**Tethered tracked robot platform with a flat load deck**

**Who and why**
- An integrator will fit it out for one customer's yard and workshops, to move crates where wheels sink or catch.
- The site's own instruments are added later: at least two spare 16 mm connector entries.

**Volume and cost**
- 20 a year.
- Works cost up to €9,000 each, with tooling spread over the first year.

**Load and size**
- 100 kg, centred, in 600 × 400 mm crates lying flat.
- Load surface no higher than 350 mm.
- At most 1,050 long, 750 wide and 1,100 mm high, without the tether.
- At most 110 kg empty, for the van's tail lift.

**Driving**
- At least 0.6 m/s; turns on the spot and climbs 20° fully laden.
- 48 V, 1,500 W rated drive power.
- Two hours' driving on level ground per charge.
- Passes over objects 50 mm high and 250 mm wide between the tracks.
- Crosses 25 mm sills laden, with jolts of twice its weight.

**Knocks**
- 1,200 N sideways on a track wheel, from a kerb.
- 300 N from a hand on the highest structure, in any level direction.
- 300 N forward pull from a snagged tether.

**Surroundings**
- Dust, thrown mud and splashes. No wading.

**Site tether**
- RS-485 data on an M12 connector, and charging at 55 V, 5 A.
- Must charge while switched off.

**Safety and service**
- Emergency stop to ISO 13850, 850 to 1,100 mm above ground, protected from walls.
- Stays put on the slope without power.
- Can be pushed by hand when dead.
- Track wear is taken up on site with hand tools.

---

**What the ground and the load ask for**

I allow 100 kg for the robot with its ballast, so 200 kg laden. Track drag is taken as 10% of the weight.

- Slope: 200 × 9.81 × sin 20° = 671 N, plus 184 N drag. Half of that at the 91 mm sprocket radius is 39 N m a side.
- Turn on the spot: with friction 0.8 and 619 mm of track on the ground, the resisting moment is 0.8 × 1,962 × 0.619 / 4 = 243 N m. Over 480 mm between tracks that is 506 N, or 46 N m a side; drag makes it 55 N m. This sizes the drives.
- Sill: twice the weight on one roller a side, about 1,960 N each.

**Decisions**

1. **Tracks from chain and cleats.** A moulded rubber belt is quieter, but needs a mould that 40 belts a year must pay for. Each track instead has two bought 10B-1 chains with a cleat on every third link, 38 a side. The cleats are sawn from one extruded aluminium tee; that small die serves 1,520 pieces a year. The cost aim decides this.

2. **Worm drives lying lengthwise.** A motor in line with the sprocket has 160 mm from the middle to the hull's side. The motor alone takes 135 mm, which leaves too little for a reducer. A size 50, 40:1 worm gearbox turns the corner, and both motors lie side by side under the deck. The price is about 65% efficiency. Each 750 W motor gives 2.4 × 40 × 0.65 = 62 N m, against 55 needed. The gearbox carries about 64 N m continuously, so the 150 N m peak is for moments only.

3. **A slip clutch and a brake.** The worm wheel's clutch slips at 160 N m. The 25 mm shaft has 21 mm left at its keyways, and then sees 16 × 160,000 / (π × 21³) = 88 MPa in shear. With the clutch nut backed off from below, the track turns free. A 5 N m spring-applied brake sits on each worm; the slope asks 31 / 40 = 0.8 N m there, even without friction's help.

4. **Track plates that are also the hull's sides.** A separate hull box would add a wall on each side. One 8 mm aluminium plate a side carries the axles, closes the hull and supports the deck frame on saddles. The frame is 30 × 30 × 1.5 steel tube. If all 1,000 N falls on the middle of one cross tube, between plates 328 mm apart, it sees 1,000 × 328 / 4 / 1,464 = 56 MPa.

5. **Rigid rollers.** At walking pace I leave out springs. Each track has three lower rollers and one carrier, in acetal on 6004 bearings. Their stub axles are 7075 aluminium. At the step to 20 mm the sill load has a lever of 45.5 mm: 1,960 × 45.5 / 785 = 114 MPa.

6. **Side loads into plates.** Two circlips locate the inner drive bearing, so a push on the sprockets reaches the track plate. The outer bearing floats 0.5 mm. The idler axle is a through bolt that clamps the fork and bearings between track plate and side member, so both take a kerb's push.

7. **Take-up by screw.** An M12 screw pushes the idler's fork back 25 mm. That takes up 50 mm in a 1,810 mm chain, or 2.8% wear. Another 15 mm the other way slackens the chains for opening.

8. **A mast behind the deck.** Standing on the 710 mm deck, a 133 mm deep mast would leave 577 mm, too short for a 600 mm crate. Behind it, the deck stays whole. The mast is a welded frame of 25 mm tube. A 300 N sideways push bends each of four posts by 75 × 270 = 20,250 N mm, or 20 MPa. The short open tubes at its corners have 2.5 mm walls. The stop button stands on the control box, inside the mast's outline.

9. **Battery low at the rear.** It balances the drives in front. The 48 V, 20 Ah pack gives 50 A, against 38 A for both motors at rating. An 8 kg steel bar lies on the floor under the motors, as ballast against a push on the mast.

**Wires, stop circuit and tether**

- The main lead runs in 16 mm² from battery through 100 A fuse, isolator and contactor to a dual servo driver. Thin supply leads begin behind 6.3 A fuses.
- Two break contacts feed a safety relay. One output drops the contactor and brakes; the other opens the driver's torque-off input.
- Charging joins on the battery's side of the isolator, so it works with the robot off.
- A wire-rope bridle on two eye bolts takes the tether's pull, and the leads hang slack.

**How the pieces are made**

- Deck, floor, end walls and mast box: laser-cut and folded sheet, with bend radii tied to thickness; deck and box are relieved at their corners.
- Frame and mast: sawn tube, welded; closed tubes get vents. The lashing eyes are laser-cut plate, welded under the frame.
- Track plates and side members: laser-cut, with only bores, pockets and edges milled.
- Hubs, shafts, axles, rollers, caps and spacers: turned from bar. Cross bars, tension posts and ballast: sawn bar, faced and tapped. Bearing blocks: milled, with gearbox and bearing seats bored in one set-up.
- Sprockets and chain rails: laser-cut wear steel; sprocket teeth relieved by milling.
- Brake covers: spun cups.
- Bought: chains, motors, gearboxes, brakes, bearings, battery, switchgear, charging diode, connectors and fasteners. The two circuit boards are our own.

**Building and opening it**

1. Weld and coat chassis and mast; weld and plate the forks. Set the rivet nuts.
2. Put the idler axles through the track plates; bolt plates and floor to the chassis. Fit bearing blocks and stub axles.
3. Join motor, gearbox and brake on the bench. Seat each unit, add the shaft, and tighten the block's screws once it turns freely.
4. Fit sprockets, rollers, chain rails, and idlers with their forks. Close each side with its side member.
5. Fit and tension the tracks.
6. Fit motor shields, ballast, electronics plate, mast and battery; hang the mast box and connect the cables.
7. Test direction, brakes and stop with the tracks raised, then fit the deck.

For service, eight screws free the deck. Its notched skirt lifts past the tether's plugs and the lashing eyes.

**Check against the brief**

- Volume: met; the processes suit 20 a year.
- Cost: not costed, so the €9,000 isn't shown. Before release, quotes and shop hours must be added up, with the tooling spread over 20 robots. Standard chains, cut sheet and bar work serve it.
- Payload and crate: met; a jolt of twice the weight doubles the cross tube's 56 MPa to 112, against 235 for its S235 steel, and 659 × 489 mm lies clear between screw heads. At 20° a loose crate needs friction of 0.36, more than wet paint assures. So two straps, which come with the robot, cross the crates between four lashing eyes under the frame's sides. At a friction of 0.2 they must press with 336 / 0.2 − 922 = 758 N, about 190 N an eye. Their loose ends are tied clear of the tracks. A stop while driving downhill asks more of the straps: its deceleration must be measured, and their pull set to it.
- Load height: met, 300 mm, with screw heads to 303.
- Size: met, 924 × 642 × 875 mm.
- Mass: within the 110 kg by estimate, but open until weighed. Platforms of this size suggested 80 kg; the pieces add up to about 92, and the ballast makes it 100, to be weighed.
- Speed: met, 75 rpm × 571.5 mm = 0.71 m/s.
- Turn and slope: rated torque covers each separately, but the turn takes 55 of the 62 N m, to be tested; turning on the full slope draws on the peak. The aluminium cleats' grip on a hard, wet slope is to be tested: it takes a friction of at least 0.36, and if they fall short, they need rubber pads.
- Supply and power: met, 48 V and 2 × 750 W.
- Two hours: to be tested. Level driving takes 196 × 0.71 / 0.65 = 214 W at the motor shafts and 38 W for the brakes; 960 Wh leaves room for the other losses.
- Objects between tracks: met, 62 mm high and 301 mm wide. The track plates themselves hang to 30 mm.
- Sills and kerb: to be tested; rigid axles pass every jolt to the load.
- Hand on the mast: posts at 20 MPa sideways; welded corners and feet to be tested. Empty, the robot stands by estimate: 300 × 0.865 = 260 N m against 100 × 9.81 × 0.292 = 286 about the cleats' edge. A mast 100 mm taller would bring 290 N m, and without ballast only 264 would hold. Weighing must show at least 91 kg and, at 100 kg, a centre of mass within 44 mm of the tracks' middle lengthwise.
- Tether: 300 N on one M6 eye bolt is 15 MPa in straight pull; the bridle's angled pull is to be tested.
- Dust and splashes: to be tested. Seals and sealant close the hull, but wiring outside it is exposed. The mast box still has open corners and no seal under its lid; both must be closed before release.
- Data and charging: met, with an M12 socket for data, and a 60 V, 15 A socket behind a 6.3 A fuse for the 55 V, 5 A. Wired straight to its fuse, the charging socket would stay live, a shock risk in the wet; an ideal diode in its lead blocks the battery's voltage.
- Spare entries: met, three.
- Stop: height met, 875 mm, inside the mast's outline; ISO 13850 to be validated.
- Holding unpowered: the brakes' torque is ample; the cleats' grip is to be tested, as for climbing.
- Pushing when dead: to be tested. A hook spanner from below frees both tracks; at the drag assumed, the push is then about 196 N laden. Freed on the slope, it would run off with 671 − 184 = 487 N. So a lock pin is first screwed through each side member into the drive sprocket's teeth. Three holes, a third of a tooth out of step, leave one open wherever the sprocket stands. The pins have an M8 thread and a 6 mm nose, 20 mm long, in quenched steel; half the slope's pull bends each by 336 × 15 / 21.2 = 238 MPa. They stay in until the spanner is out and, on a slope, a winch line is taut on two lashing eyes. Its uphill pull is 671 + 184 = 855 N; even upward on one eye alone, that is 855 × 24 / 240 = 86 MPa. Pins, spanner and a card with these steps come with the robot; like the straps, they aren't in the model yet.
- Track take-up: met, with spanners and a hex key.

design.py (build123d, millimetres) builds the pieces and their assembly, and ends with product, the parts list, where each made piece names the folder of its shop programs. Its other words: bodies: what moves as one, the first standing still; joins: how the copies of a body hold; joints: a tree, each at 0 in the pose drawn; stops: copies that meet at the end of a range; couples: gears, screws, belts and cables; rolls: how it runs on the floor; cables: drawn only; order: each copy with the way it comes from, and how far; show: about six seconds of the product at work; along: threaded on before the wire is fixed; carries: the load of its use; yearly: how many are made in a year; spec: the ratings, loads, sizes and flows of such a product; drives: what moves each axis; tools: tool points with their payload. Part 1 of 4:

FILE: design.py
"""Tracked robot platform: a flat deck on two cleated chain tracks, two worm drives in front, a mast behind."""

import math

from build123d import *


SIDES = (1, -1)  # the near track (+x), then the far one
LEAD = 0.5  # lead-in chamfer
EDGE_BREAK = 0.3  # milled on the open cut edges of pieces too large to tumble
SLIP = 0.03  # off the diameter of a pilot
PITCH = {3: 0.5, 4: 0.7, 5: 0.8, 6: 1, 8: 1.25, 10: 1.5, 12: 1.75}  # ISO coarse threads
CLEAR = {3: 3.4, 4: 4.5, 5: 5.5, 6: 6.6, 8: 9, 10: 11}  # ISO 273 clearance holes
CLINCH_HOLE = {4: 5.4, 6: 8.7}
STANDOFF_HOLE = {3: 4.2, 5: 7.1}
RIVET_NUT_D, RIVET_NUT_HEAD, RIVET_NUT_L = 9, 11, 15  # M6, countersunk

# Chain: ISO 606 10B-1, a wide bent lug with two holes on every third link
CHAIN_PITCH, CHAIN_ROLLER, CHAIN_GAP, CHAIN_PLATE, CHAIN_PIN, CHAIN_W = 15.875, 10.16, 9.65, 1.6, 5.08, 19
INNER_PLATE_H, OUTER_PLATE_H = 14.7, 13
LINKS, TEETH = 114, 36
LUG_H, LUG_W, LUG_HOLE_X, LUG_END_X, LUG_HOLE = 10.3, 28, 15.9, 22.9, 5.3
PITCH_R = CHAIN_PITCH / 2 / math.sin(math.pi / TEETH)
CENTRES = (LINKS - TEETH) / 2 * CHAIN_PITCH
CLEAT_LINKS = range(1, LINKS, 3)

# Cleat
CLEAT_L, CLEAT_W, CLEAT_T = 120, 45, 4
GROUSER_H, GROUSER_ROOT, GROUSER_TIP, GROUSER_L, NOTCH_W = 9, 12, 7, 104, 11
RIVET_D, RIVET_HOLE = 5, 5.2

# Track layout
TRACK_X, CHAIN_X = 240, 43  # the track from the middle; a chain from the track's middle
RIVET_X = CHAIN_X - LUG_HOLE_X
AXLE_Z = PITCH_R + LUG_H + CLEAT_T + GROUSER_H
DRIVE_Y = -316.5
IDLER_Y = DRIVE_Y + CENTRES
MID_Y = DRIVE_Y + CENTRES / 2
LOCK_R, LOCK_STEP = PITCH_R + 2, 360 / TEETH * 4 / 3  # M8 holes for a lock pin with a 6 mm nose: one of three always meets a tooth gap
TAKE_UP = (-15, 25)  # travel of the idler axle: slack to open the chains, and take-up for their wear

# Sprocket, with the tooth form of ISO 606
SPROCKET_T, SPROCKET_D, SEAT_R, SEAT_ANGLE, FLANK_R = 8, 189, 5.2, 137.5, 46
TOOTH_RELIEF, RELIEF_ANGLE = 1.5, 30
SPOKES, SPOKE_W, WINDOW_R, WINDOW_CORNER = 6, 10, (41, 79), 6
HUB_PILOT, HUB_PCD, HUB_D, HUB_FLANGE, HUB_WAIST = 56, 72, 86, 12, 46
HUB_END = CHAIN_X + SPROCKET_T / 2
HUB_FACE = CHAIN_X - SPROCKET_T / 2

# Bearings (bore, outside, width, inner ring): 6004-2RS C3 in the wheels, 6205-2RS on the drive shafts
B6004, B6205 = (20, 42, 12, 27), (25, 52, 15, 34.4)
AXLE_D, AXLE_FIT, SPACER_D, SPACER_BORE, WHEEL_BORE = 20, 0.01, 26, 20.5, 37
HUB_SEAT, ROLLER_SEAT = 41.98, 41.9  # pressed in aluminium (N7) and in acetal; each wheel is also caught between its two outer rings
SEAT_DEPTH = B6004[2] + 0.15  # the spacer sets the bearings' distance, so that the shoulders never strain them

# Rollers: three on the lower run, one under the upper
ROLLER_D, TREAD_W, SHOULDER_D, ROLLER_W, ROLLER_STEP = 80, 36, 64, 64, 155
ROLLER_Z = CLEAT_T + GROUSER_H + ROLLER_D / 2
ROLLERS = [*((MID_Y + k * ROLLER_STEP, ROLLER_Z) for k in (-1, 0, 1)), (MID_Y, 2 * AXLE_Z - ROLLER_Z)]
STUB_COLLAR_D, STUB_COLLAR_L = 40, 6

# Chain rails: one just over the rollers of each lower chain, so that no cleat tips by more than a degree
GUIDE_T, GUIDE_H, GUIDE_L, GUIDE_BOSS_R, GUIDE_BLEND, GUIDE_CORNER, GUIDE_PLAY = 5, 14, 450, 15, 10, 3, 0.2
GUIDE_NOSE, GUIDE_RISE = 25, 5
GUIDE_DROP = ROLLER_D / 2 - LUG_H - CHAIN_ROLLER / 2 - GUIDE_PLAY  # from the axles to the running edge
GUIDE_OUT = CHAIN_X + GUIDE_T / 2

# Track plate, which is also the hull's side
HULL_X, PLATE_T = 160, 8
PLATE_X = HULL_X + PLATE_T
HULL_TOP, PLATE_FRONT, PLATE_REAR = 250, -372, 375
PLATE_OUTLINE = [(PLATE_FRONT, 92), (-342, 58), (-250, 58), (-200, 30), (190, 30), (240, 62), (PLATE_REAR, 62), (PLATE_REAR, HULL_TOP),
                 (-260, HULL_TOP), (-305, 174), (PLATE_FRONT, 174)]
PLATE_CORNER, HOUSING_D, SLOT_W = 15, 64, 20.3
SADDLE_W, SADDLE_CORNER, SADDLE_PLAY = 26, 2, 0.5  # the deck's frame lies on saddles; between them the plate rises to the deck's seal
POCKET_DEPTH, POCKET_CORNER = 5, 10
POCKETS = [((-195, 130), (-32, 281)), ((18, 104), (95, 281)), ((128, 146), (322, 224)), ((138, 252), (312, 281))]  # corners, in the inner face
HEAD_D, HEAD_FLATS, HEAD_T, HEAD_PLAY, HEAD_ROOM = 40, 30, 4.5, 0.2, 46  # the idler axle's head slides in one more pocket, as in a tee slot
IDLER_CORE_D, IDLER_CORE_L = 12, 85  # drilled from the head

# Side member, with its ribbed block and round bearing cap
MEMBER_X, MEMBER_T = 298, 8
MEMBER_FACE = MEMBER_X + MEMBER_T
MEMBER_HUB_R, MEMBER_TAIL_R, MEMBER_CORNER = 62, 56, 12
BAR_TOP, BAR_BOTTOM, CHEEK_BOTTOM = 146, 108, 76
MEMBER_OUTLINE = [(DRIVE_Y, 53), (-240, 82), (-200, CHEEK_BOTTOM), (-124, CHEEK_BOTTOM), (-103, BAR_BOTTOM), (72, BAR_BOTTOM), (145, 68),
                  (IDLER_Y, 59), (IDLER_Y, 170), (150, BAR_TOP), (-235, BAR_TOP), (DRIVE_Y, 176)]
WINDOW_Y, WINDOW_L, WINDOW_H = 198, 90, 34
SIDE_BLOCK_L, SIDE_BLOCK_H, SIDE_BLOCK_T, SIDE_BLOCK_CORNER, GROOVE_W, GROOVE_DEPTH = 80, 62, 12, 6, 22, 6
CAP_D, CAP_RIM, CAP_H, CAP_FLAT_D, CAP_CROWN_D, CAP_PCD, CAP_ROOM_D, CAP_WALL = 108, 8, 15, 70, 44, 84, 44, 2.5
END_FLOAT = 0.5  # the outer drive bearing floats in the cap, so that the side member takes no thrust
SPAN = MEMBER_X - PLATE_X
CROSS_BAR_Y, CROSS_BAR_W, CROSS_BAR_H, CROSS_BAR_SCREW = -173, 60, 16, 22
POST_Y, POST_W, POST_H, POST_SCREW, POST_BORE = 110, 25, 40, 10, 12.3
POST_TAP = 20

# Tensioner
FORK_T, FORK_H, FORK_REAR, FORK_FRONT, FORK_CORNER, FORK_WINDOW = 4, 36, 18, 156, 3, (96, 16)
FORK_PLAY, FORK_PAD = 0.5, 20  # each arm runs clear of its plate, from so far before the eye
FORK_BAR_W, FORK_BAR_H, FORK_BAR_FRONT = 20, 25, 150
FORK_BAR_L = SPAN - 2 * FORK_T
JACK_D, JACK_L, JACK_COLLAR_D, JACK_COLLAR_L, JACK_JOURNAL_L = 12, 78, 20, 6, 24
JACK_TAIL_D, JACK_TAIL_L, JACK_HEX, JACK_HEX_L = 8, 31, 5.5, 8
LOCK_NUT_FLATS, LOCK_NUT_L, LOCK_NIP = 13, 24, 0.03  # DIN 6334; it is drawn up tight

# Drive: size 50 worm gearbox, 40:1, with a slip clutch in its wheel; 80 frame servo motor; thin spring-applied brake
GEAR_X, GEAR_RATIO, WORM_RISE = 58, 40, 50
GEAR_W, GEAR_HALF, GEAR_TOP, GEAR_BELOW, GEAR_HUB_L, GEAR_FLANGE = 82, 60, 84, 52, 92, 80
GEAR_SPIGOT, GEAR_PCD, GEAR_FRONT_BORE, GEAR_FRONT_PCD = 70, 85, 40, 58
CLUTCH_THREAD, CLUTCH_D, CLUTCH_NUT_T, CLUTCH_NOTCHES, CLUTCH_NUT_X, CLUTCH_SPRING_T = 40, 58, 8, 12, 11.5, 2.5
WORM_Z = AXLE_Z + WORM_RISE
MOTOR_SQUARE, MOTOR_SPIGOT, MOTOR_PCD, MOTOR_SHAFT, MOTOR_FLANGE_T, MOTOR_STACK, MOTOR_L = 80, 70, 90, 19, 8, 105, 135
MOTOR_WAIST, MOTOR_CAP_D, MOTOR_SOCKET_Z, MOTOR_SOCKET_Y = 50, 68, 56, 109
POWER_PLUG, SIGNAL_PLUG = 28, 12  # their threads
MOTOR_SOCKETS = [(POWER_PLUG, 12), (SIGNAL_PLUG, -17)]  # thread and place: phases, encoder
BRAKE_D, BRAKE_T, BRAKE_PCD, BRAKE_SHAFT, BRAKE_LEAD_R, BRAKE_LEAD_HOLE = 84, 18, 76, 14, 47, 6
BRAKE_PLATE_T, BRAKE_PILOT_L, BRAKE_PLATE_BORE, BRAKE_RIM_TAP = 8, 2, 20, 9
BRAKE_ANGLE, COVER_ANGLE = 90, 30
COVER_D, COVER_H, COVER_T, COVER_CORNER = 110, 31, 1.5, 9
BRAKE_PLATE_D = COVER_D - 2 * COVER_T - 0.2

# Bearing block and drive shaft; keys to DIN 6885 (width, height, length, depth in the shaft, depth in the hub)
BLOCK_W, BLOCK_TOP, BLOCK_CORNER, BLOCK_CHIN = 96, 56, 12, 36
BLOCK_X = GEAR_X + GEAR_W / 2
BLOCK_L = HULL_X - BLOCK_X
BLOCK_ROOM_L = 54  # bored H7 for the gearbox's spigot, in one set-up with the bearing's seat
CLIP_GROOVE_D, CLIP_GROOVE_W, CLIP_T, CLIP_BACK, CLIP_LUG, CLIP_HOLE, CLIP_GAP = 55, 2.15, 2, 4.7, 6.7, 2.5, 8  # DIN 472 for a 52 bore
CLIP_SEATS, CLIP_LAND = (-CLIP_T, B6205[2]), 5  # a circlip on each side of the inner bearing locates the shaft; the block's nose beyond them
SHAFT_D, SHAFT_COLLAR, SHAFT_COLLAR_L, SHAFT_FIT, SEAT_FIT, HUB_NOSE_D, HUB_NOSE = 25, 31, 8, 0.02, 0.01, B6205[3], 52
SHAFT_X = GEAR_X - GEAR_HUB_L / 2 + 2
INNER_NOSE = HUB_NOSE + CLIP_LAND + CLIP_T  # the hub reaches through the outer circlip to the inner bearing
INNER_BEARING_X = TRACK_X - INNER_NOSE - B6205[2]
OUTER_BEARING_X = TRACK_X + HUB_NOSE
SHAFT_KEY, MOTOR_KEY, BRAKE_KEY = (8, 7, 63, 4, 3.3), (6, 6, 25, 3.5, 2.8), (5, 5, 12, 3, 2.3)
MOTOR_KEY_Z, BRAKE_KEY_Z = 19, 77
END_THREAD, END_TAP = 10, 24  # in the ends of axles and shafts
THICK_WASHER_T, END_WASHER_D, END_WASHER_T, END_WASHER_BORE = 4, 34, 5, 10.5  # DIN 6340 on stub axles, tension screws and lower frame bolts; made ones on shafts and idlers

# Deck
DECK_W, DECK_L, DECK_Z, DECK_T, SKIRT = 540, 710, 300, 3, 45
DECK_SCREW_X, DECK_SCREW_Y = 220, 210
SKIRT_HOLES, SKIRT_HOLE_D, SKIRT_HOLE_Z = (-294, -245), 8, 267
PORT_W, PORT_TOP, PORT_CORNER = 150, 272, 5
EYE_X, EYE_Z, EYE_HOLE = 100, 277, 21
RELIEF, SEAM = 1, 0.3  # at the corners of a folded tray

# Chassis
TUBE, TUBE_WALL, TUBE_CORNER, VENT = 30, 1.5, 3, 4
FRAME_W, FRAME_L = DECK_W - 10, DECK_L - 10
FRAME_Z = DECK_Z - DECK_T - TUBE / 2
FRAME_UNDER = FRAME_Z - TUBE / 2
RAIL_X, RAIL_Y = (FRAME_W - TUBE) / 2, (FRAME_L - TUBE) / 2
CROSS_Y = (-215, 115)
CROSS_L = FRAME_W - 2 * TUBE
LASH_L, LASH_W, LASH_T, LASH_CORNER, LASH_HOLE, LASH_EDGE = 64, 40, 6, 8, 16, 16  # lashing eyes, welded under the side rails
LASH_X, LASH_Y, LASH_PLAY = 270, (-150, 150), 2
SHEET, WALL_T, FLOOR_Z = 3, 2, 70  # aluminium sheet, steel sheet
BULKHEAD_FLANGE, BULKHEAD_NOTCH_R, BULKHEAD_BOLT, BULKHEAD_BOLT_Z = 34, 3, 18, (85, 190)  # the lower bolts' thick washers reach to the bend
FRONT_WALL_Y, REAR_WALL_Y = CROSS_Y[0] + WALL_T / 2, RAIL_Y - WALL_T / 2  # their inner faces
OPENING_W, OPENING_H, OPENING_Z, OPENING_CORNER = 94, 118, 180, 10
SHIELD_W, SHIELD_H, SHIELD_T, SHIELD_CORNER, SHIELD_ROOM, SHIELD_SCREW = 252, 82, 2, 5, 1.5, (116, 41)
SEAL_T, SEAL_SQUEEZE, SEAL_GRIP = 2, 0.3, 0.3  # the rubber under each shield, and how far it presses on the motors
PAD_T, PAD_SQUEEZE = 6, 2  # foam under the deck and under the battery
SEAL_Z = DECK_Z - DECK_T - PAD_T + PAD_SQUEEZE
BAYS = [(a + TUBE / 2, b - TUBE / 2) for a, b in zip(CROSS_Y, (CROSS_Y[1], RAIL_Y))]  # between the frame's tubes
GROMMET_HOLE, GROMMET_D, FRONT_GROMMET, REAR_GROMMET = 25, 31, (0, 247), (122, 228)
ISOLATOR_AT, ISOLATOR_D, ISOLATOR_SCREW = (-60, 222), 50, 27
FLOOR_FLANGE, FLOOR_SCREW_Z, FLOOR_SCREW_Y = 26, 86.5, (-110, 60, 230)
FLOOR_TAB_L, FLOOR_TAB_H, FLOOR_TAB_CORNER = 80, 68, 5  # covers the idler's slot from inside
FLOOR_Y = (FRONT_WALL_Y + SEAM, REAR_WALL_Y - SEAM)
FLOOR_TOP = FLOOR_Z + SHEET
BALLAST, BALLAST_Y, BALLAST_SCREW, BALLAST_TAP = (290, 100, 35), -154, (110, 30), 15  # a steel bar under the motors
PANEL_W, PANEL_H, PANEL_Z = 180, 36, 250
DATA_X, CHARGE_X, CHARGE_BODY, CHARGE_SCREW = -45, 15, (32, 16), 23
SOCKET_HOLE, NOSE_L, SOCKET_FLANGE, SOCKET_BODY, PLUG_GRIP = 16.2, 10, 3, 14, 8  # M12 connectors, IEC 61076-2-101
PLUG_L, PLUG_TAIL = {SIGNAL_PLUG: 40, POWER_PLUG: 55}, {SIGNAL_PLUG: 9, POWER_PLUG: 17}

# Mast
MAST_TUBE, MAST_WALL, MAST_CORNER, MAST_W, MAST_D, MAST_H = 25, 1.5, 2, 396, 133, 565
SIDE_WALL, SIDE_CORNER = 2.5, 3  # the short open tubes are the mast's knee joints
MAST_Y = DECK_L / 2 + 5
MAST_X = (MAST_W - MAST_TUBE) / 2
MAST_ROWS = (MAST_Y + MAST_TUBE / 2, MAST_Y + MAST_D - MAST_TUBE / 2)
MAST_POST_L, MAST_CROSS_L = MAST_H - MAST_TUBE, MAST_W - 2 * MAST_TUBE
MAST_UNDER = DECK_Z + MAST_POST_L
SHELF_W, SHELF_D = 110, MAST_D - 2 * MAST_TUBE
FOOT_T, FOOT_BOLT_Y, FOOT_BOLT_Z, FOOT_CORNER = MAST_W / 2 - MAST_TUBE - PLATE_X, (190, 230, 270, 310), 238, 2.5
FOOT_OUTLINE = [(175, 224), (372, 208), (MAST_Y + MAST_D - MAST_TUBE - 1, 268), (MAST_Y + MAST_D - MAST_TUBE - 1, 294), (MAST_Y + MAST_TUBE + 1, 294),
                (MAST_Y + MAST_TUBE + 1, 274), (MAST_Y, 274), (MAST_Y, HULL_TOP + 1), (175, HULL_TOP + 1)]
TIE_Z = (421, 529, 614)

# Mast box; places on it are (x, z) from its middle
BOX_W, BOX_H, BOX_T, BOX_Y, BOX_Z = 260, 134, 2, 420, 770
PILLAR_L, PILLAR_X, PILLAR_Z = 65, 110, 50
BOX_D = BOX_T + PILLAR_L
BOX_SOCKETS, BOX_BLANKS = [(-10, 50), (-10, -32), (92, -32)], [(-105, -18), (-62, -5), (42, -3)]
BRACKET_X, BRACKET_W, BRACKET_DROP, BRACKET_SCREW = 90, 64, 30, 20
STOP_X, STOP_HOLE, STOP_H, RESET_X, BUTTON_Y = -59, 22.3, 38, 45, 21  # on the box's top, inside the mast's outline
CONTROL_BOARD, CONTROL_AT, BOARD_T, BOARD_CORNER, BOARD_INSET, BOARD_HOLE, BOARD_LIFT = (130, 80), (35, 0), 1.6, 3, 5, 3.2, 10
CONTROL_HEADERS = {"hull": (-15, 30), "can": (-15, -28), "tether": (28, -28), "stop": (-55, 8), "reset": (-55, -12)}

# Electrics on the floor; places are (x, y)
DECKPLATE_W, DECKPLATE_L, DECKPLATE_LIFT, DECKPLATE_CORNER = 292, 194, 12, 5
DECKPLATE_SCREWS = [(s * x, y) for x, y in ((135, 20), (135, 86), (98, -90)) for s in SIDES]
GEAR_Z = FLOOR_Z + DECKPLATE_LIFT + SHEET  # the face that the switchgear stands on
DRIVER_AT, DRIVER_SCREWS, DRIVER_H = (0, -43), [(x, y) for x in (-75, 75) for y in (-39, 39)], 40
DRIVER_SOCKET_Y, DRIVER_CAN_X, DRIVER_STO_X, DRIVER_STUDS = 12, -8, 18, [(-14, -20), (14, -20)]
FUSE_AT, FUSE_SCREWS, FUSE_STUDS, FUSE_H = (-120, -40), [(0, -34), (0, 34)], [(0, -15), (0, 15)], 33
CONTACTOR_AT, CONTACTOR_SCREWS, CONTACTOR_STUDS, CONTACTOR_H = (-100, 52), [(0, -32), (0, 32)], [(-11, 0), (11, 0)], 68
CONVERTER_AT, CONVERTER_SCREWS, CONVERTER_H = (-40, 50), [(0, -37), (0, 37)], 28
CONVERTER_PINS = [(-9, -22), (9, -22), (0, 24)]
RAIL_AT, RAIL_L, RELAY_AT, RELAY_RAIL_L, RAIL_SCREW_INSET = (123, -43), 102, (112, 53), 62, 4.5  # TS 35 x 7.5, EN 60715
TERMINAL_W, FUSE_TERMINAL_W, TERMINAL_L, TERMINAL_H, TERMINAL_PORT = 16, 18, 50, 62, 12
END_CLAMP_W, END_CLAMP_L, END_CLAMP_H = 8, 44, 35
RELAY_W, RELAY_L, RELAY_H, RELAY_SHOULDER, RELAY_PORT = 22.5, 87, 121, 85, 36
POWER_BOARD, POWER_AT = (84, 70), (34, 53)
POWER_HEADERS = {"supply": (-24, 27), "mast": (13, 28), "relay": (35, 2), "contactor": (-35, -2), "far brake": (-14, -28), "near brake": (14, -28)}
HEADER_H = 9
BATTERY, BATTERY_Y, BATTERY_CORNER, PAD_W = (240, 150, 130), 210, 4, 30
BATTERY_Z = FLOOR_TOP + PAD_T - PAD_SQUEEZE
BATTERY_SOCKETS, BATTERY_SOCKET_D, BATTERY_SOCKET_H = [(-25, -60), (25, -60)], 16, 12  # plus and minus, each in an insulating sleeve
BATTERY_PLUG_D, BATTERY_PLUG_H, BATTERY_PLUG_L, BATTERY_LEAD_Z = 22, 26, 40, 17
CHOCK_L, CHOCK_FOOT, CHOCK_H, CHOCK_SCREW, CHOCK_PLAY = 140, 26, 26, (55, 17), 0.5  # the angles before and behind the battery
STRAP_W, STRAP_T, STRAP_FOOT, STRAP_SCREW, STRAP_Y, STRAP_SINK = 25, SHEET, 24, 14, (-32, 45), 2
STRAP_H = BATTERY_Z + BATTERY[2] - STRAP_SINK + STRAP_T - FLOOR_TOP
STRAP_X = BATTERY[0] / 2 + STRAP_T + STRAP_SCREW

# Loose wiring: each piece lies from its first point toward its second
COUPLING_L = 54
COUPLINGS = [((-121, 322, 685), (-160, 322, 639)), ((-36, 338, 650), (-50, 338, 592)), ((-68, 328, 640), (-100, 328, 590))]
DIODE_L, DIODE = 36, ((84, -68.6, 243), (135, -36, 243))  # in the charging lead
LINK_L, LINK = 45, ((44, -446, 226), (8, -465, 187))
FERRULE_L, FERRULES = 27, [((-72, -412, 236), (-66, -426, 220)), ((88, -432, 236), (80, -450, 224))]
SLEEVE_D, SLEEVE_L, SLEEVE_TIE = 40, 70, 26
SLEEVE = ((-142, -550, SLEEVE_D / 2 + 1.2), (-164, -612, SLEEVE_D / 2 + 1.2))

BASE = (Align.CENTER, Align.CENTER, Align.MIN)
HUNG = (Align.CENTER, Align.CENTER, Align.MAX)
CUT = Mode.SUBTRACT


# ---------------------------------------------------------------- sketches and features that recur

def ring(pcd, count, start=0):
    """Places on a bolt circle."""
    return [(pcd / 2 * math.cos(a), pcd / 2 * math.sin(a)) for a in (math.radians(start + 360 * k / count) for k in range(count))]


def around(centre, places):
    return [(centre[0] + x, centre[1] + y) for x, y in places]


def corners(x, y):
    return [(i * x, j * y) for i in (-1, 1) for j in (-1, 1)]


def broken(outline):
    """(diameter, z) points of a turned outline; a third number chamfers that corner."""
    points = []
    for k, (d, z, *edge) in enumerate(outline):
        if not edge:
            points.append((d, z))
            continue
        for other in (outline[k - 1], outline[(k + 1) % len(outline)]):
            step = edge[0] / math.hypot((other[0] - d) / 2, other[1] - z)
            points.append((d + (other[0] - d) * step, z + (other[1] - z) * step))
    return points


def section(outline):
    """Half section of a turned piece, about Z."""
    with BuildSketch(Plane.XZ) as sketch:
        with BuildLine():
            Polyline([(d / 2, z) for d, z in broken(outline)], close=True)
        make_face()
    return sketch.sketch


def both_ends(outer, inner):
    """A hollow outline that is alike at both ends, from its upper half: the outside upward, the bore downward."""
    half = outer + inner
    return half + [(d, -z, *edge) for d, z, *edge in reversed(half)]


def tapped(d, depth):
    """A blind tapped hole down from z = 0, with its deeper core hole."""
    core, floor = d - PITCH[d], depth + 3 * PITCH[d]
    with BuildPart() as hole:
        revolve(section([(0, 0), (d, 0), (d, -depth), (core, -depth), (core, -floor), (0, -floor - 0.3 * core)]), Axis.Z)
    return hole.part


def rims(part, *diameters):
    """The round edges of these diameters."""
    return [e for e in part.edges().filter_by(GeomType.CIRCLE) if any(abs(2 * e.radius - d) < 1e-4 for d in diameters)]


def plate(outline, corner):
    with BuildSketch() as sketch:
        with BuildLine():
            Polyline(outline, close=True)
        make_face()
        fillet(sketch.vertices(), corner)
    return sketch.sketch


def channel(width, depth, t, plane=Plane.XZ):
    """Section of a sheet channel that lies on its back, with an inner radius of one thickness."""
    with BuildSketch(plane) as sketch:
        RectangleRounded(width, 2 * depth + 4 * t, 2 * t, align=(Align.CENTER, Align.MIN))
        with Locations((0, t)):
            RectangleRounded(width - 2 * t, 2 * depth + 2 * t, t, align=(Align.CENTER, Align.MIN), mode=CUT)
        Rectangle(width, depth, align=(Align.CENTER, Align.MIN), mode=Mode.INTERSECT)
    return sketch.sketch


def angle(length, foot, height):
    """A sheet angle on its foot, with the heel on the X axis."""
    with BuildPart() as part:
        with BuildSketch(Plane.YZ):
            add(channel(4 * foot, height, SHEET, Plane.XY.shift_origin((2 * foot, 0, 0))))
            Rectangle(foot, height, align=Align.MIN, mode=Mode.INTERSECT)
        extrude(amount=length / 2, both=True)
    return part.part


def tray(width, length, depth, t):
    """A sheet with four folded edges, relieved at the corners."""
    with BuildPart() as part:
        extrude(channel(width, depth, t), length / 2 - 2 * t - RELIEF, both=True)
        extrude(channel(length, depth, t, Plane.YZ), width / 2 - 2 * t - RELIEF, both=True)
        with Locations(*[(s * (width - t) / 2, 0, 2 * t + RELIEF) for s in SIDES]):
            Box(t, length - 2 * (t + SEAM), depth - 2 * t - RELIEF, align=BASE)
        with Locations(*[(0, s * (length - t) / 2, 2 * t + RELIEF) for s in SIDES]):
            Box(width - 2 * (t + SEAM), t, depth - 2 * t - RELIEF, align=BASE)
    return part.part


def tube(size, wall, corner, length, mitred=False):
    """Square tube along X; a mitred one is longest at +y."""
    with BuildPart() as part:
        with BuildSketch(Plane.YZ):
            RectangleRounded(size, size, corner)
            RectangleRounded(size - 2 * wall, size - 2 * wall, corner - wall, mode=CUT)
        extrude(amount=length / 2, both=True)
        for s in SIDES if mitred else ():
            split(bisect_by=Plane((s * (length - size) / 2, 0, 0), z_dir=(s, -1, 0)), keep=Keep.BOTTOM)
    return part.part


def keyseat(key, shaft_d, z):
    """The round-ended seat of a key on the +x side of a shaft along Z."""
    with BuildPart() as seat:
        with BuildSketch(Plane.YZ.offset(shaft_d / 2 - key[3])):
            with Locations((0, z)):
                SlotOverall(key[2], key[0], rotation=90)
        extrude(amount=key[1])
    return seat.part


def keyed_bore(key, d):
    with BuildSketch() as sketch:
        Circle(d / 2)
        Rectangle(d / 2 + key[4], key[0], align=(Align.MIN, Align.CENTER))
    return sketch.sketch


def hexagon(flats, z=0):
    with BuildSketch(Plane.XY.offset(z)) as sketch:
        RegularPolygon(flats / 2, 6, major_radius=False)
    return sketch.sketch


# ---------------------------------------------------------------- deck and chassis

DECK_SCREWS = corners(RAIL_X, DECK_SCREW_Y) + corners(DECK_SCREW_X, RAIL_Y)


def make_deck():
    """Built face down. The skirt is notched, so that the deck lifts off past the eye bolts, the tether's plugs and the lashing eyes."""
    with BuildPart() as part:
        add(tray(DECK_W, DECK_L, SKIRT, DECK_T))
        with Locations(*DECK_SCREWS):
            Hole(CLEAR[6] / 2)
        with Locations(Plane.YZ), Locations(*[(y, DECK_Z - SKIRT_HOLE_Z) for y in SKIRT_HOLES]):
            Hole(SKIRT_HOLE_D / 2)
        with Locations(*[(0, y, DECK_Z - FRAME_UNDER - 1) for y in LASH_Y]):
            Box(DECK_W + 2, LASH_W + 2 * LASH_PLAY, SKIRT, align=BASE, mode=CUT)
        with BuildSketch(Plane.XZ.offset(DECK_L / 2)):
            with Locations(*[(s * EYE_X, DECK_Z - EYE_Z) for s in SIDES]):
                Circle(EYE_HOLE / 2)
                Rectangle(EYE_HOLE, SKIRT, align=(Align.CENTER, Align.MIN))
            with Locations((0, DECK_Z - PORT_TOP)):
                RectangleRounded(PORT_W, SKIRT, PORT_CORNER, align=(Align.CENTER, Align.MIN))
        extrude(amount=-DECK_T, mode=CUT)
    return part.part


def rail(length, nuts, side_nuts=()):
    """A mitred frame tube, with seats for rivet nuts in its top and its outer wall."""
    with BuildPart() as part:
        add(tube(TUBE, TUBE_WALL, TUBE_CORNER, length, mitred=True))
        seats = [Location((x, 0, TUBE / 2)) for x in nuts] + [Location((x, TUBE / 2, EYE_Z - FRAME_Z), (-90, 0, 0)) for x in side_nuts]
        with Locations(*seats):
            CounterSinkHole(RIVET_NUT_D / 2, RIVET_NUT_HEAD / 2, TUBE / 2, 90)
    return part.part


def make_side_rail():
    return rail(FRAME_L, (-DECK_SCREW_Y, DECK_SCREW_Y))


def make_rear_rail():
    return rail(FRAME_W, (-DECK_SCREW_X, DECK_SCREW_X))


def make_front_rail():
    return rail(FRAME_W, (-DECK_SCREW_X, DECK_SCREW_X), (-EYE_X, EYE_X))


def vented(size, wall, corner, length):
    """A tube that is welded shut at both ends, with a vent in its +z wall."""
    with BuildPart() as part:
        add(tube(size, wall, corner, length))
        with Locations((0, 0, size / 2)):
            Hole(VENT / 2, size / 2)
    return part.part


def make_cross_tube():
    return vented(TUBE, TUBE_WALL, TUBE_CORNER, CROSS_L)


def make_lashing_eye():
    """A flat plate; its hole lies outside the deck's skirt, toward +x."""
    with BuildPart() as part:
        with BuildSketch():
            RectangleRounded(LASH_L, LASH_W, LASH_CORNER)
            with Locations((LASH_L / 2 - LASH_EDGE, 0)):
                Circle(LASH_HOLE / 2, mode=CUT)
        extrude(amount=LASH_T)
    return part.part


SHIELD_HOLES = [(k * SHIELD_SCREW[0], SHIELD_SCREW[1]) for k in (-1, 0, 1)]
SHIELD_NUTS = [(x, WORM_Z + s * z) for s in SIDES for x, z in SHIELD_HOLES]


def front_openings():
    with BuildSketch() as sketch:
        with Locations(*[(s * GEAR_X, OPENING_Z) for s in SIDES]):
            RectangleRounded(OPENING_W, OPENING_H, OPENING_CORNER)
        with Locations(FRONT_GROMMET):
            Circle(GROMMET_HOLE / 2)
        with Locations(*SHIELD_NUTS):
            Circle(CLINCH_HOLE[4] / 2)
    return sketch.sketch


ISOLATOR_HOLES = corners(ISOLATOR_SCREW, ISOLATOR_SCREW)


def rear_openings():
    with BuildSketch() as sketch:
        with Locations((-ISOLATOR_AT[0], ISOLATOR_AT[1])):
            Circle(ISOLATOR_D / 2 + 0.5)
            with Locations(*ISOLATOR_HOLES):
                Circle(CLEAR[4] / 2)
        with Locations((-REAR_GROMMET[0], REAR_GROMMET[1])):
            Circle(GROMMET_HOLE / 2)
    return sketch.sketch


def bulkhead(openings):
    """An end wall of the hull, seen from outside. Its flanges face the viewer and reach up to the frame, so that they take the payload's braking force."""
    with BuildPart() as part:
        extrude(channel(2 * HULL_X, BULKHEAD_FLANGE, WALL_T, Plane.XZ.offset(-FLOOR_Z)), FLOOR_Z - FRAME_UNDER)
        with BuildSketch(Plane.YZ):
            with Locations((HULL_TOP, (TUBE + WALL_T) / 2)):
                RectangleRounded(SKIRT, BULKHEAD_FLANGE, BULKHEAD_NOTCH_R, align=(Align.MIN, Align.MIN))
        extrude(amount=HULL_X, both=True, mode=CUT)
        extrude(openings, WALL_T, mode=CUT)
        with Locations(Plane.YZ), Locations(*[(z, BULKHEAD_BOLT) for z in BULKHEAD_BOLT_Z]):
            Hole(CLEAR[10] / 2)
    return part.part


def make_front_bulkhead():
    return bulkhead(front_openings())


def make_rear_bulkhead():
    return bulkhead(rear_openings())


def motor_section(room=0):
    """The motor behind its flange, with the corners cut away for the flange's screws."""
    with BuildSketch() as sketch:
        for turn in (0, 90):
            Rectangle(MOTOR_SQUARE + 2 * room, MOTOR_WAIST + 2 * room, rotation=turn)
    return sketch.sketch


def shield_half(t, room):
    """Two of these meet on the motors' axes, and close the front wall round both motors."""
    motor = motor_section(room)
    with BuildPart() as part:
        with BuildSketch() as sketch:
            Rectangle(SHIELD_W, SHIELD_H, align=(Align.CENTER, Align.MIN))
            fillet(sketch.vertices().group_by(Axis.Y)[-1], SHIELD_CORNER)
            with Locations(*[(s * GEAR_X, 0) for s in SIDES]):
                add(motor, mode=CUT)
            with Locations((FRONT_GROMMET[0], FRONT_GROMMET[1] - WORM_Z)):
                Circle(GROMMET_D / 2 + SHIELD_ROOM, mode=CUT)
        extrude(amount=t)
        with Locations(*SHIELD_HOLES):
            Hole(CLEAR[4] / 2)
    return part.part


def make_motor_shield():
    return shield_half(SHIELD_T, SHIELD_ROOM)


def make_motor_seal():
    return shield_half(SEAL_T, -SEAL_GRIP)


def deck_seal(bay):
    """A self-adhesive foam strip on the track plate's top edge, from tube to tube."""
    with BuildPart() as part:
        Box(PLATE_T, bay[1] - bay[0], PAD_T, align=BASE)
    return part.part


def make_front_deck_seal():
    return deck_seal(BAYS[0])


def make_rear_deck_seal():
    return deck_seal(BAYS[1])


CHARGE_HOLES = [(CHARGE_X + s * CHARGE_SCREW, PANEL_Z) for s in SIDES]


def make_front_panel():
    with BuildPart() as part:
        with BuildSketch() as sketch:
            with Locations((0, FRAME_UNDER - PANEL_H / 2)):
                Rectangle(PANEL_W, PANEL_H)
            fillet(sketch.vertices().group_by(Axis.Y)[0], 6)
            with Locations((DATA_X, PANEL_Z)):
                Circle(SOCKET_HOLE / 2, mode=CUT)
            with Locations((CHARGE_X, PANEL_Z)):
                RectangleRounded(CHARGE_BODY[0] + 0.6, CHARGE_BODY[1] + 0.6, 2, mode=CUT)
        extrude(amount=WALL_T)
        with Locations(*CHARGE_HOLES):
            Hole(CLEAR[4] / 2)
    return part.part


STRAP_SCREWS = [(s * STRAP_X, BATTERY_Y + y) for y in STRAP_Y for s in SIDES]
CHOCK_Y = BATTERY[1] / 2 + CHOCK_PLAY
CHOCK_SCREWS = around((0, BATTERY_Y), corners(CHOCK_SCREW[0], CHOCK_Y + CHOCK_SCREW[1]))
BALLAST_HOLES = corners(*BALLAST_SCREW)
BALLAST_SCREWS = around((0, BALLAST_Y), BALLAST_HOLES)


def make_floor():
    """Its seams, those of bulkheads and saddles, and both grommets get a bead of polyurethane sealant, which is left out"""
    with BuildPart() as part:
        extrude(channel(2 * HULL_X, FLOOR_FLANGE, SHEET, Plane.XZ.offset(-FLOOR_Y[0])), FLOOR_Y[0] - FLOOR_Y[1])
        with BuildSketch(Plane.YZ.offset(HULL_X - SHEET), Plane.YZ.offset(-HULL_X)) as tab:
            with Locations((FLOOR_Y[1], FLOOR_FLANGE)):
                Rectangle(FLOOR_TAB_L, FLOOR_TAB_H - FLOOR_FLANGE, align=(Align.MAX, Align.MIN))
            fillet(tab.vertices().group_by(Axis.Y)[-1].sort_by(Axis.X)[0], FLOOR_TAB_CORNER)
        extrude(amount=SHEET)
        with Locations(Plane.YZ), Locations(*[(y, FLOOR_SCREW_Z - FLOOR_Z) for y in FLOOR_SCREW_Y]):
            Hole(CLINCH_HOLE[6] / 2)
        with Locations(*STRAP_SCREWS, *CHOCK_SCREWS):
            Hole(CLINCH_HOLE[6] / 2)
        with Locations(*DECKPLATE_SCREWS):
            Hole(STANDOFF_HOLE[5] / 2)
        with Locations(*BALLAST_SCREWS):
            Hole(CLEAR[6] / 2)
    return part.part


def make_ballast():
    """A sawn bar, tapped from below."""
    with BuildPart() as part:
        Box(*BALLAST, align=BASE)
        with Locations(*[Location((x, y, 0), (180, 0, 0)) for x, y in BALLAST_HOLES]):
            add(tapped(6, BALLAST_TAP), mode=CUT)
    return part.part


# ---------------------------------------------------------------- track frame; flat pieces are drawn in (y, z)

DRIVE_AXIS = (DRIVE_Y, AXLE_Z)
BLOCK_SCREWS = ring(GEAR_PCD, 4, 45)
CAP_SCREWS = ring(CAP_PCD, 4, 45)
BULKHEAD_BOLTS = [(y, z) for y in (FRONT_WALL_Y - BULKHEAD_BOLT, REAR_WALL_Y + BULKHEAD_BOLT) for z in BULKHEAD_BOLT_Z]
LOWER_BOLTS = BULKHEAD_BOLTS[::2]  # the tracks' loads pull on these
CROSS_BAR_SCREWS = [(CROSS_BAR_Y + s * CROSS_BAR_SCREW, AXLE_Z) for s in SIDES]
POST_SCREWS = [(POST_Y, AXLE_Z + s * POST_SCREW) for s in SIDES]
FOOT_BOLTS = [(y, FOOT_BOLT_Z) for y in FOOT_BOLT_Y]
FLOOR_SCREWS = [(y, FLOOR_SCREW_Z) for y in FLOOR_SCREW_Y]
LOCK_HOLES = around(DRIVE_AXIS, [place for k in (-1, 0, 1) for place in ring(2 * LOCK_R, 1, k * LOCK_STEP)])


SLOT_AT, SLOT_TRAVEL = (IDLER_Y + sum(TAKE_UP) / 2, AXLE_Z), TAKE_UP[1] - TAKE_UP[0]
HEAD_POCKET = around(SLOT_AT, [(s * (SLOT_TRAVEL + HEAD_ROOM) / 2, s * (HEAD_FLATS + HEAD_PLAY) / 2) for s in (-1, 1)])


def take_up_slot():
    with BuildSketch() as sketch:
        with Locations(SLOT_AT):
            SlotOverall(SLOT_TRAVEL + AXLE_D, SLOT_W)
    return sketch.sketch


def track_plate_blank():
    with BuildPart() as part:
        extrude(plate(PLATE_OUTLINE, PLATE_CORNER), PLATE_T, dir=(0, 0, 1))
        with BuildSketch():
            with Locations(((CROSS_Y[0] + RAIL_Y) / 2, HULL_TOP)):
                RectangleRounded(RAIL_Y - CROSS_Y[0] + SADDLE_W, 2 * (FRAME_UNDER - HULL_TOP), SADDLE_CORNER)
            for front, rear in BAYS:
                with Locations(((front + rear) / 2, HULL_TOP)):
                    Rectangle(rear - front - 2 * SADDLE_PLAY, SEAL_Z - HULL_TOP, align=(Align.CENTER, Align.MIN))
        extrude(amount=PLATE_T)
        extrude(take_up_slot(), PLATE_T, mode=CUT)
        for d, places in [(HOUSING_D, [DRIVE_AXIS]), (AXLE_D, ROLLERS), (CLEAR[10], BULKHEAD_BOLTS), (CLEAR[6], FLOOR_SCREWS),
                          (CLEAR[8], around(DRIVE_AXIS, BLOCK_SCREWS) + CROSS_BAR_SCREWS + POST_SCREWS + FOOT_BOLTS)]:
            with Locations(*places):
                Hole(d / 2)
    return part.part


def make_track_plate():
    """The near one: its inner face, with the pockets, lies at z = 0."""
    with BuildPart() as part:
        add(track_plate_blank())
        chamfer(rims(part, HOUSING_D, AXLE_D), LEAD)
        with BuildSketch():
            for (front, low), (rear, high) in (*POCKETS, HEAD_POCKET):
                with Locations((front, low)):
                    RectangleRounded(rear - front, high - low, POCKET_CORNER, align=Align.MIN)
        extrude(amount=POCKET_DEPTH, mode=CUT)
    return part.part


def make_far_track_plate():
    with BuildPart() as part:
        mirror(make_track_plate(), Plane.XY.offset(PLATE_T / 2))
    return part.part


def make_chain_rail():
    """The middle axle lies at the origin; both ends turn up to lead the chain in."""
    end, top = GUIDE_L / 2, GUIDE_H - GUIDE_DROP
    half = [(end - GUIDE_NOSE, -GUIDE_DROP), (end, GUIDE_RISE - GUIDE_DROP), (end, top)]
    axles = [(k * ROLLER_STEP, 0) for k in (-1, 0, 1)]
    with BuildPart() as part:
        with BuildSketch() as sketch:
            Polygon(*half, *[(-y, z) for y, z in reversed(half)], align=None)
            with Locations(*axles):
                Circle(GUIDE_BOSS_R)
            fillet([v for v in sketch.vertices() if abs(v.X) < end - 1 and v.Y < top + 1], GUIDE_BLEND)
            fillet([v for v in sketch.vertices() if abs(v.X) > end - 1], GUIDE_CORNER)
        extrude(amount=GUIDE_T)
        with Locations(*axles):
            Hole(SLOT_W / 2)
    return part.part


def make_side_member():
    with BuildPart() as part:
        with BuildSketch() as sketch:
            Polygon(*MEMBER_OUTLINE, align=None)
            fillet([v for v in sketch.vertices() if CROSS_BAR_Y < v.X < IDLER_Y - 1 or DRIVE_Y + 1 < v.X < CROSS_BAR_Y], MEMBER_CORNER)
            with Locations(DRIVE_AXIS):
                Circle(MEMBER_HUB_R)
            with Locations((IDLER_Y, AXLE_Z)):
                Circle(MEMBER_TAIL_R)
            with Locations((WINDOW_Y, AXLE_Z)):
                SlotOverall(WINDOW_L, WINDOW_H, mode=CUT)
        extrude(amount=MEMBER_T)
        extrude(take_up_slot(), MEMBER_T, mode=CUT)
        for d, places in [(HOUSING_D, [DRIVE_AXIS]), (5, around(DRIVE_AXIS, CAP_SCREWS)), (8, LOCK_HOLES), (CLEAR[8], CROSS_BAR_SCREWS + POST_SCREWS)]:
            with Locations(*places):
                Hole(d / 2)
        chamfer(rims(part, HOUSING_D), LEAD)
    return part.part


def make_side_block():
    """The ribbed pad that guards the cross bar's screws."""
    with BuildPart() as part:
        with BuildSketch():
            RectangleRounded(SIDE_BLOCK_L, SIDE_BLOCK_H, SIDE_BLOCK_CORNER)
        extrude(amount=SIDE_BLOCK_T)
        with Locations(*[(s * CROSS_BAR_SCREW, 0, SIDE_BLOCK_T) for s in SIDES]):
            Box(GROOVE_W, SIDE_BLOCK_H, GROOVE_DEPTH, align=HUNG, mode=CUT)
            Hole(CLEAR[8] / 2)
    return part.part


def spacer_bar(width, height, screws):
    """A bar across the track frame, along Z, tapped at both ends."""
    with BuildPart() as part:
        Box(width, height, SPAN, align=BASE)
        with Locations(*[Location((x, y, SPAN)) for x, y in screws], *[Location((x, y, 0), (180, 0, 0)) for x, y in screws]):
            add(tapped(8, POST_TAP), mode=CUT)
    return part.part


def make_cross_bar():
    return spacer_bar(CROSS_BAR_W, CROSS_BAR_H, [(s * CROSS_BAR_SCREW, 0) for s in SIDES])


def make_tension_post():
    with BuildPart() as part:
        add(spacer_bar(POST_W, POST_H, [(0, s * POST_SCREW) for s in SIDES]))
        with Locations(Location((0, 0, TRACK_X - PLATE_X), (0, 90, 0))):
            Hole(POST_BORE / 2)
    return part.part


def make_fork_arm():
    """The axle passes through the eye at the origin. The outer face, on top, bears on its plate only round the eye, so that the fork slides freely beside the post."""
    with BuildPart() as part:
        with BuildSketch():
            with Locations(((FORK_REAR - FORK_FRONT) / 2, 0)):
                RectangleRounded(FORK_REAR + FORK_FRONT, FORK_H, FORK_CORNER)
                SlotOverall(*FORK_WINDOW, mode=CUT)
        extrude(amount=FORK_T)
        with Locations((-FORK_PAD, 0, FORK_T)):
            Box(FORK_FRONT, FORK_H, FORK_PLAY, align=(Align.MAX, Align.CENTER, Align.MAX), mode=CUT)
        Hole(SLOT_W / 2)
    return part.part


FORK_NUT_Z = TRACK_X - PLATE_X - FORK_T


def make_fork_bar():
    with BuildPart() as part:
        Box(FORK_BAR_W, FORK_BAR_H, FORK_BAR_L, align=BASE)
        with Locations(Location((0, 0, FORK_NUT_Z), (0, 90, 0))):
            Hole(JACK_D / 2)
    return part.part


JACK_SHOULDER = -JACK_JOURNAL_L
JACK_NECK = JACK_SHOULDER - JACK_TAIL_L
JACK_END = JACK_NECK - JACK_HEX_L
JACK_TIP_D = 6.4  # over the hexagon's corners: the lock nut passes it
JACK_RELIEFS = {JACK_TAIL_D: (6.2, 3), JACK_D: (9.5, 4.15)}  # diameter and width of the groove behind each thread
CENTRE_HOLE, TIP_CENTRE = 4, 2.5  # 60 degrees, for the tailstock
JACK = [(0, JACK_END), (JACK_TIP_D, JACK_END), (JACK_TIP_D, JACK_NECK), (JACK_TAIL_D, JACK_NECK + 1), (JACK_TAIL_D, JACK_SHOULDER),
        (JACK_D, JACK_SHOULDER, LEAD), (JACK_D, 0), (JACK_COLLAR_D, 0, LEAD), (JACK_COLLAR_D, JACK_COLLAR_L, LEAD), (JACK_D, JACK_COLLAR_L),
        (JACK_D, JACK_L, 1.25), (0, JACK_L)]


def make_tension_screw():
    """The collar bears on the post at z = 0, and the long thread pushes the fork. The long lock nut and the hexagon reach forward to where the side member is narrowest, so that a spanner swings 30 degrees under it."""
    with BuildPart() as part:
        revolve(section(JACK), Axis.Z)
        with BuildSketch(Plane.XY.offset(JACK_END)):
            Circle(JACK_TAIL_D / 2)
            RegularPolygon(JACK_HEX / 2, 6, major_radius=False, mode=CUT)
        extrude(amount=JACK_HEX_L, mode=CUT)
        for d, z in ((JACK_TAIL_D, JACK_SHOULDER - JACK_RELIEFS[JACK_TAIL_D][1]), (JACK_D, JACK_COLLAR_L)):
            root, width = JACK_RELIEFS[d]
            revolve(section([(root, z), (d + 1, z), (d + 1, z + width), (root, z + width)]), Axis.Z, mode=CUT)
        for d, end in ((CENTRE_HOLE, Location((0, 0, JACK_L))), (TIP_CENTRE, Location((0, 0, JACK_END), (180, 0, 0)))):
            with Locations(end):
                Cone(0, d / 2, d / 2 / math.tan(math.radians(30)), align=HUNG, mode=CUT)
    return part.part


# ---------------------------------------------------------------- wheels and axles

RIVETS = corners(RIVET_X, CHAIN_PITCH / 2)


def make_cleat():
    """Sawn from an extruded tee; the notches part its grouser into four teeth, and two of them make room for the rivets."""
    with BuildPart() as part:
        with BuildSketch(Plane.YZ):
            Polygon(*CLEAT_SECTION, align=None)
        extrude(amount=CLEAT_L / 2, both=True)
        with Locations(*[(k * RIVET_X, 0, CLEAT_T) for k in (-1, 0, 1)]):
            Box(NOTCH_W, CLEAT_W, GROUSER_H, align=BASE, mode=CUT)
        with Locations(*[(s * (CLEAT_L + GROUSER_L) / 4, 0, CLEAT_T) for s in SIDES]):
            Box((CLEAT_L - GROUSER_L) / 2, CLEAT_W, GROUSER_H, align=BASE, mode=CUT)
        with Locations(*RIVETS):
            Hole(RIVET_HOLE / 2)
    return part.part


CLEAT_SECTION = [(-CLEAT_W / 2, 0), (CLEAT_W / 2, 0), (CLEAT_W / 2, CLEAT_T), (GROUSER_ROOT / 2, CLEAT_T), (GROUSER_TIP / 2, CLEAT_T + GROUSER_H),
                 (-GROUSER_TIP / 2, CLEAT_T + GROUSER_H), (-GROUSER_ROOT / 2, CLEAT_T), (-CLEAT_W / 2, CLEAT_T)]
HUB_SCREWS = ring(HUB_PCD, SPOKES)


def tooth_gap():
    """The roller's seat at the origin and both flanks, open toward +x."""
    with BuildSketch() as sketch:
        with BuildLine():
            seat = CenterArc((0, 0), SEAT_R, 180 - SEAT_ANGLE / 2, SEAT_ANGLE)
            left = JernArc(seat @ 0, -(seat % 0), FLANK_R, 8.5)
            right = JernArc(seat @ 1, seat % 1, FLANK_R, -8.5)
            Line(left @ 1, right @ 1)
        make_face()
    return sketch.sketch


def sprocket_blank():
    with BuildSketch() as windows:
        Circle(WINDOW_R[1])
        Circle(WINDOW_R[0], mode=CUT)
        with PolarLocations(WINDOW_R[1] / 2, SPOKES):
            Rectangle(WINDOW_R[1] + 2, SPOKE_W, mode=CUT)
        fillet(windows.vertices(), WINDOW_CORNER)
    gap = tooth_gap()
    with BuildSketch() as sketch:
        Circle(SPROCKET_D / 2)
        with PolarLocations(PITCH_R, TEETH):
            add(gap, mode=CUT)
        add(windows.sketch, mode=CUT)
    return sketch.sketch


def make_drive_sprocket():
    relief_d = SPROCKET_D - 2 * TOOTH_RELIEF / math.tan(math.radians(RELIEF_ANGLE))
    with BuildPart() as part:
        extrude(sprocket_blank(), SPROCKET_T / 2, both=True)
        for s in SIDES:
            face = s * SPROCKET_T / 2
            revolve(section([(relief_d, face), (2 * SPROCKET_D - relief_d, face), (2 * SPROCKET_D - relief_d, face - 2 * s * TOOTH_RELIEF)]), Axis.Z, mode=CUT)
        Hole(HUB_PILOT / 2)
        chamfer(rims(part, HUB_PILOT), LEAD)
        with Locations(*HUB_SCREWS):
            Hole(CLEAR[6] / 2)
    return part.part


def make_idler_sprocket():
    """The same plate as the drive sprocket: both are road wheels."""
    return make_drive_sprocket()


HUB_OUTSIDE = [(HUB_WAIST, HUB_FACE - HUB_FLANGE), (HUB_D, HUB_FACE - HUB_FLANGE), (HUB_D, HUB_FACE, LEAD), (HUB_PILOT - SLIP, HUB_FACE), (HUB_PILOT - SLIP, HUB_END, LEAD)]
HUB_HALVES = [HUB_OUTSIDE + [(HUB_NOSE_D, HUB_END), (HUB_NOSE_D, nose, LEAD), (SHAFT_D, nose, LEAD)] for nose in (HUB_NOSE, INNER_NOSE)]
DRIVE_HUB = HUB_HALVES[0] + [(d, -z, *edge) for d, z, *edge in reversed(HUB_HALVES[1])]
IDLER_HUB = both_ends(HUB_OUTSIDE, [(HUB_SEAT, HUB_END, LEAD), (HUB_SEAT, HUB_END - SEAT_DEPTH), (WHEEL_BORE, HUB_END - SEAT_DEPTH)])


def make_drive_hub():
    with BuildPart() as part:
        revolve(section(DRIVE_HUB), Axis.Z)
        extrude(keyed_bore(SHAFT_KEY, SHAFT_D), INNER_NOSE, both=True, mode=CUT)
        with Locations(*HUB_SCREWS):
            Hole(6 / 2)
    return part.part


def make_idler_hub():
    with BuildPart() as part:
        revolve(section(IDLER_HUB), Axis.Z)
        with Locations(*HUB_SCREWS):
            Hole(6 / 2)
    return part.part


ROLLER = both_ends([(ROLLER_D, TREAD_W / 2, 1.5), (SHOULDER_D, TREAD_W / 2), (SHOULDER_D, ROLLER_W / 2, 2)],
                   [(ROLLER_SEAT, ROLLER_W / 2, 0.8), (ROLLER_SEAT, ROLLER_W / 2 - SEAT_DEPTH), (WHEEL_BORE, ROLLER_W / 2 - SEAT_DEPTH)])


def make_roller():
    """The tread runs on the cleats, and the shoulders guide the chains."""
    with BuildPart() as part:
        revolve(section(ROLLER), Axis.Z)
    return part.part


def spacer_outline(length):
    return both_ends([(SPACER_D, length / 2, 0.3)], [(SPACER_BORE, length / 2, LEAD)])


ROLLER_SPACER_L, IDLER_SPACER_L = ROLLER_W - 2 * B6004[2], 2 * (HUB_END - B6004[2])

IDLER_COLLAR_L, IDLER_SLEEVE_L = MEMBER_X - FORK_T - TRACK_X - HUB_END, TRACK_X - HUB_END - FORK_T - PLATE_X
CARRIER_COLLAR_L = GUIDE_OUT - ROLLER_W / 2
RAIL_COLLAR_L = CARRIER_COLLAR_L - GUIDE_T


def spacer(length):
    with BuildPart() as part:
        revolve(section(spacer_outline(length)), Axis.Z)
    return part.part


def make_roller_spacer():
    return spacer(ROLLER_SPACER_L)


def make_idler_spacer():
    return spacer(IDLER_SPACER_L)


def make_idler_collar():
    return spacer(IDLER_COLLAR_L)


def make_idler_sleeve():
    return spacer(IDLER_SLEEVE_L)


def make_rail_collar():
    return spacer(RAIL_COLLAR_L)


def make_carrier_collar():
    return spacer(CARRIER_COLLAR_L)


def make_end_washer():
    """Covers the whole face of the drive bearing's inner ring, and bridges the idler's slot."""
    with BuildPart() as part:
        Cylinder(END_WASHER_D / 2, END_WASHER_T, align=BASE)
        Hole(END_WASHER_BORE / 2)
    return part.part


END_MOUTH = END_THREAD + 2 * LEAD


def axle(outline, both=False):
    """A turned axle along Z, with a thread in its outer end or in both."""
    ends = [Location((0, 0, outline[-1][1])), Location((0, 0, outline[0][1]), (180, 0, 0))]
    with BuildPart() as part:
        revolve(section(outline), Axis.Z)
        with Locations(*ends[:1 + both]):
            add(tapped(END_THREAD, END_TAP), mode=CUT)
            Cone(0, END_MOUTH / 2, END_MOUTH / 2 / math.tan(math.radians(30)), align=HUNG, mode=CUT)
    return part.part


# Both axles have z = 0 on the track plate's outer face, and end 0.5 short of what is clamped on them.
JOURNAL = AXLE_D - AXLE_FIT
STUB_SEAT, STUB_END = TRACK_X - GUIDE_OUT - PLATE_X, TRACK_X + GUIDE_OUT - PLATE_X - 0.5
STUB_AXLE = [(0, 0.5 - PLATE_T), (AXLE_D - SLIP, 0.5 - PLATE_T, 0.8), (AXLE_D - SLIP, 0), (STUB_COLLAR_D, 0, LEAD), (STUB_COLLAR_D, STUB_COLLAR_L, LEAD),
             (SPACER_D, STUB_COLLAR_L), (SPACER_D, STUB_SEAT, 0.3), (JOURNAL, STUB_SEAT), (JOURNAL, STUB_END, 0.8), (0, STUB_END)]
HEAD_SEAT, IDLER_END = POCKET_DEPTH - PLATE_T, SPAN + MEMBER_T - 0.5
IDLER_AXLE = [(0, HEAD_SEAT - HEAD_T), (HEAD_D, HEAD_SEAT - HEAD_T, LEAD), (HEAD_D, HEAD_SEAT, LEAD), (JOURNAL, HEAD_SEAT), (JOURNAL, IDLER_END, 0.8), (0, IDLER_END)]


def make_stub_axle():
    return axle(STUB_AXLE, both=True)


def make_idler_axle():
    """A through bolt: its end screw clamps track plate, fork, inner rings and side member together. The head's flats carry the wheel's load and keep it from turning."""
    with BuildPart() as part:
        add(axle(IDLER_AXLE))
        with Locations(*[(0, s * (HEAD_FLATS + HEAD_D) / 2, HEAD_SEAT) for s in SIDES]):
            Box(HEAD_D, HEAD_D, HEAD_T, align=HUNG, mode=CUT)
        floor = HEAD_SEAT - HEAD_T + IDLER_CORE_L
        revolve(section([(0, -PLATE_T), (IDLER_CORE_D, -PLATE_T), (IDLER_CORE_D, floor), (0, floor + 0.3 * IDLER_CORE_D)]), Axis.Z, mode=CUT)
    return part.part


# ---------------------------------------------------------------- drive

SHAFT_SEAT = INNER_BEARING_X - SHAFT_X
COLLAR_Z = SHAFT_SEAT - SHAFT_COLLAR_L
SHAFT_L = OUTER_BEARING_X + B6205[2] - 0.5 - SHAFT_X
SHAFT_KEYS = (GEAR_X - SHAFT_X, TRACK_X - SHAFT_X)
DRIVE_SHAFT = [(0, 0), (SHAFT_D - SHAFT_FIT, 0, 1), (SHAFT_D - SHAFT_FIT, COLLAR_Z), (SHAFT_COLLAR, COLLAR_Z, LEAD), (SHAFT_COLLAR, SHAFT_SEAT, LEAD),
               (SHAFT_D + SEAT_FIT, SHAFT_SEAT), (SHAFT_D + SEAT_FIT, SHAFT_SEAT + B6205[2] - 1), (SHAFT_D - SHAFT_FIT, SHAFT_SEAT + B6205[2]),
               (SHAFT_D - SHAFT_FIT, SHAFT_L, 1), (0, SHAFT_L)]


def make_drive_shaft():
    with BuildPart() as part:
        add(axle(DRIVE_SHAFT))
        Cone(CENTRE_HOLE / 2, 0, CENTRE_HOLE / 2 / math.tan(math.radians(30)), align=BASE, mode=CUT)
        for z in SHAFT_KEYS:
            add(keyseat(SHAFT_KEY, SHAFT_D, z), mode=CUT)
    return part.part


BLOCK_SEAT = INNER_BEARING_X - BLOCK_X
BLOCK_END = BLOCK_SEAT + B6205[2] + CLIP_T + CLIP_LAND


def chinned(width, above, below, corner, chin):
    """The outline of a housing round the drive axis: square above, well rounded below."""
    with BuildSketch() as sketch:
        with Locations((0, (above - below) / 2)):
            Rectangle(width, above + below)
        fillet(sketch.vertices().group_by(Axis.Y)[0], chin)
        fillet(sketch.vertices().group_by(Axis.Y)[-1], corner)
    return sketch.sketch
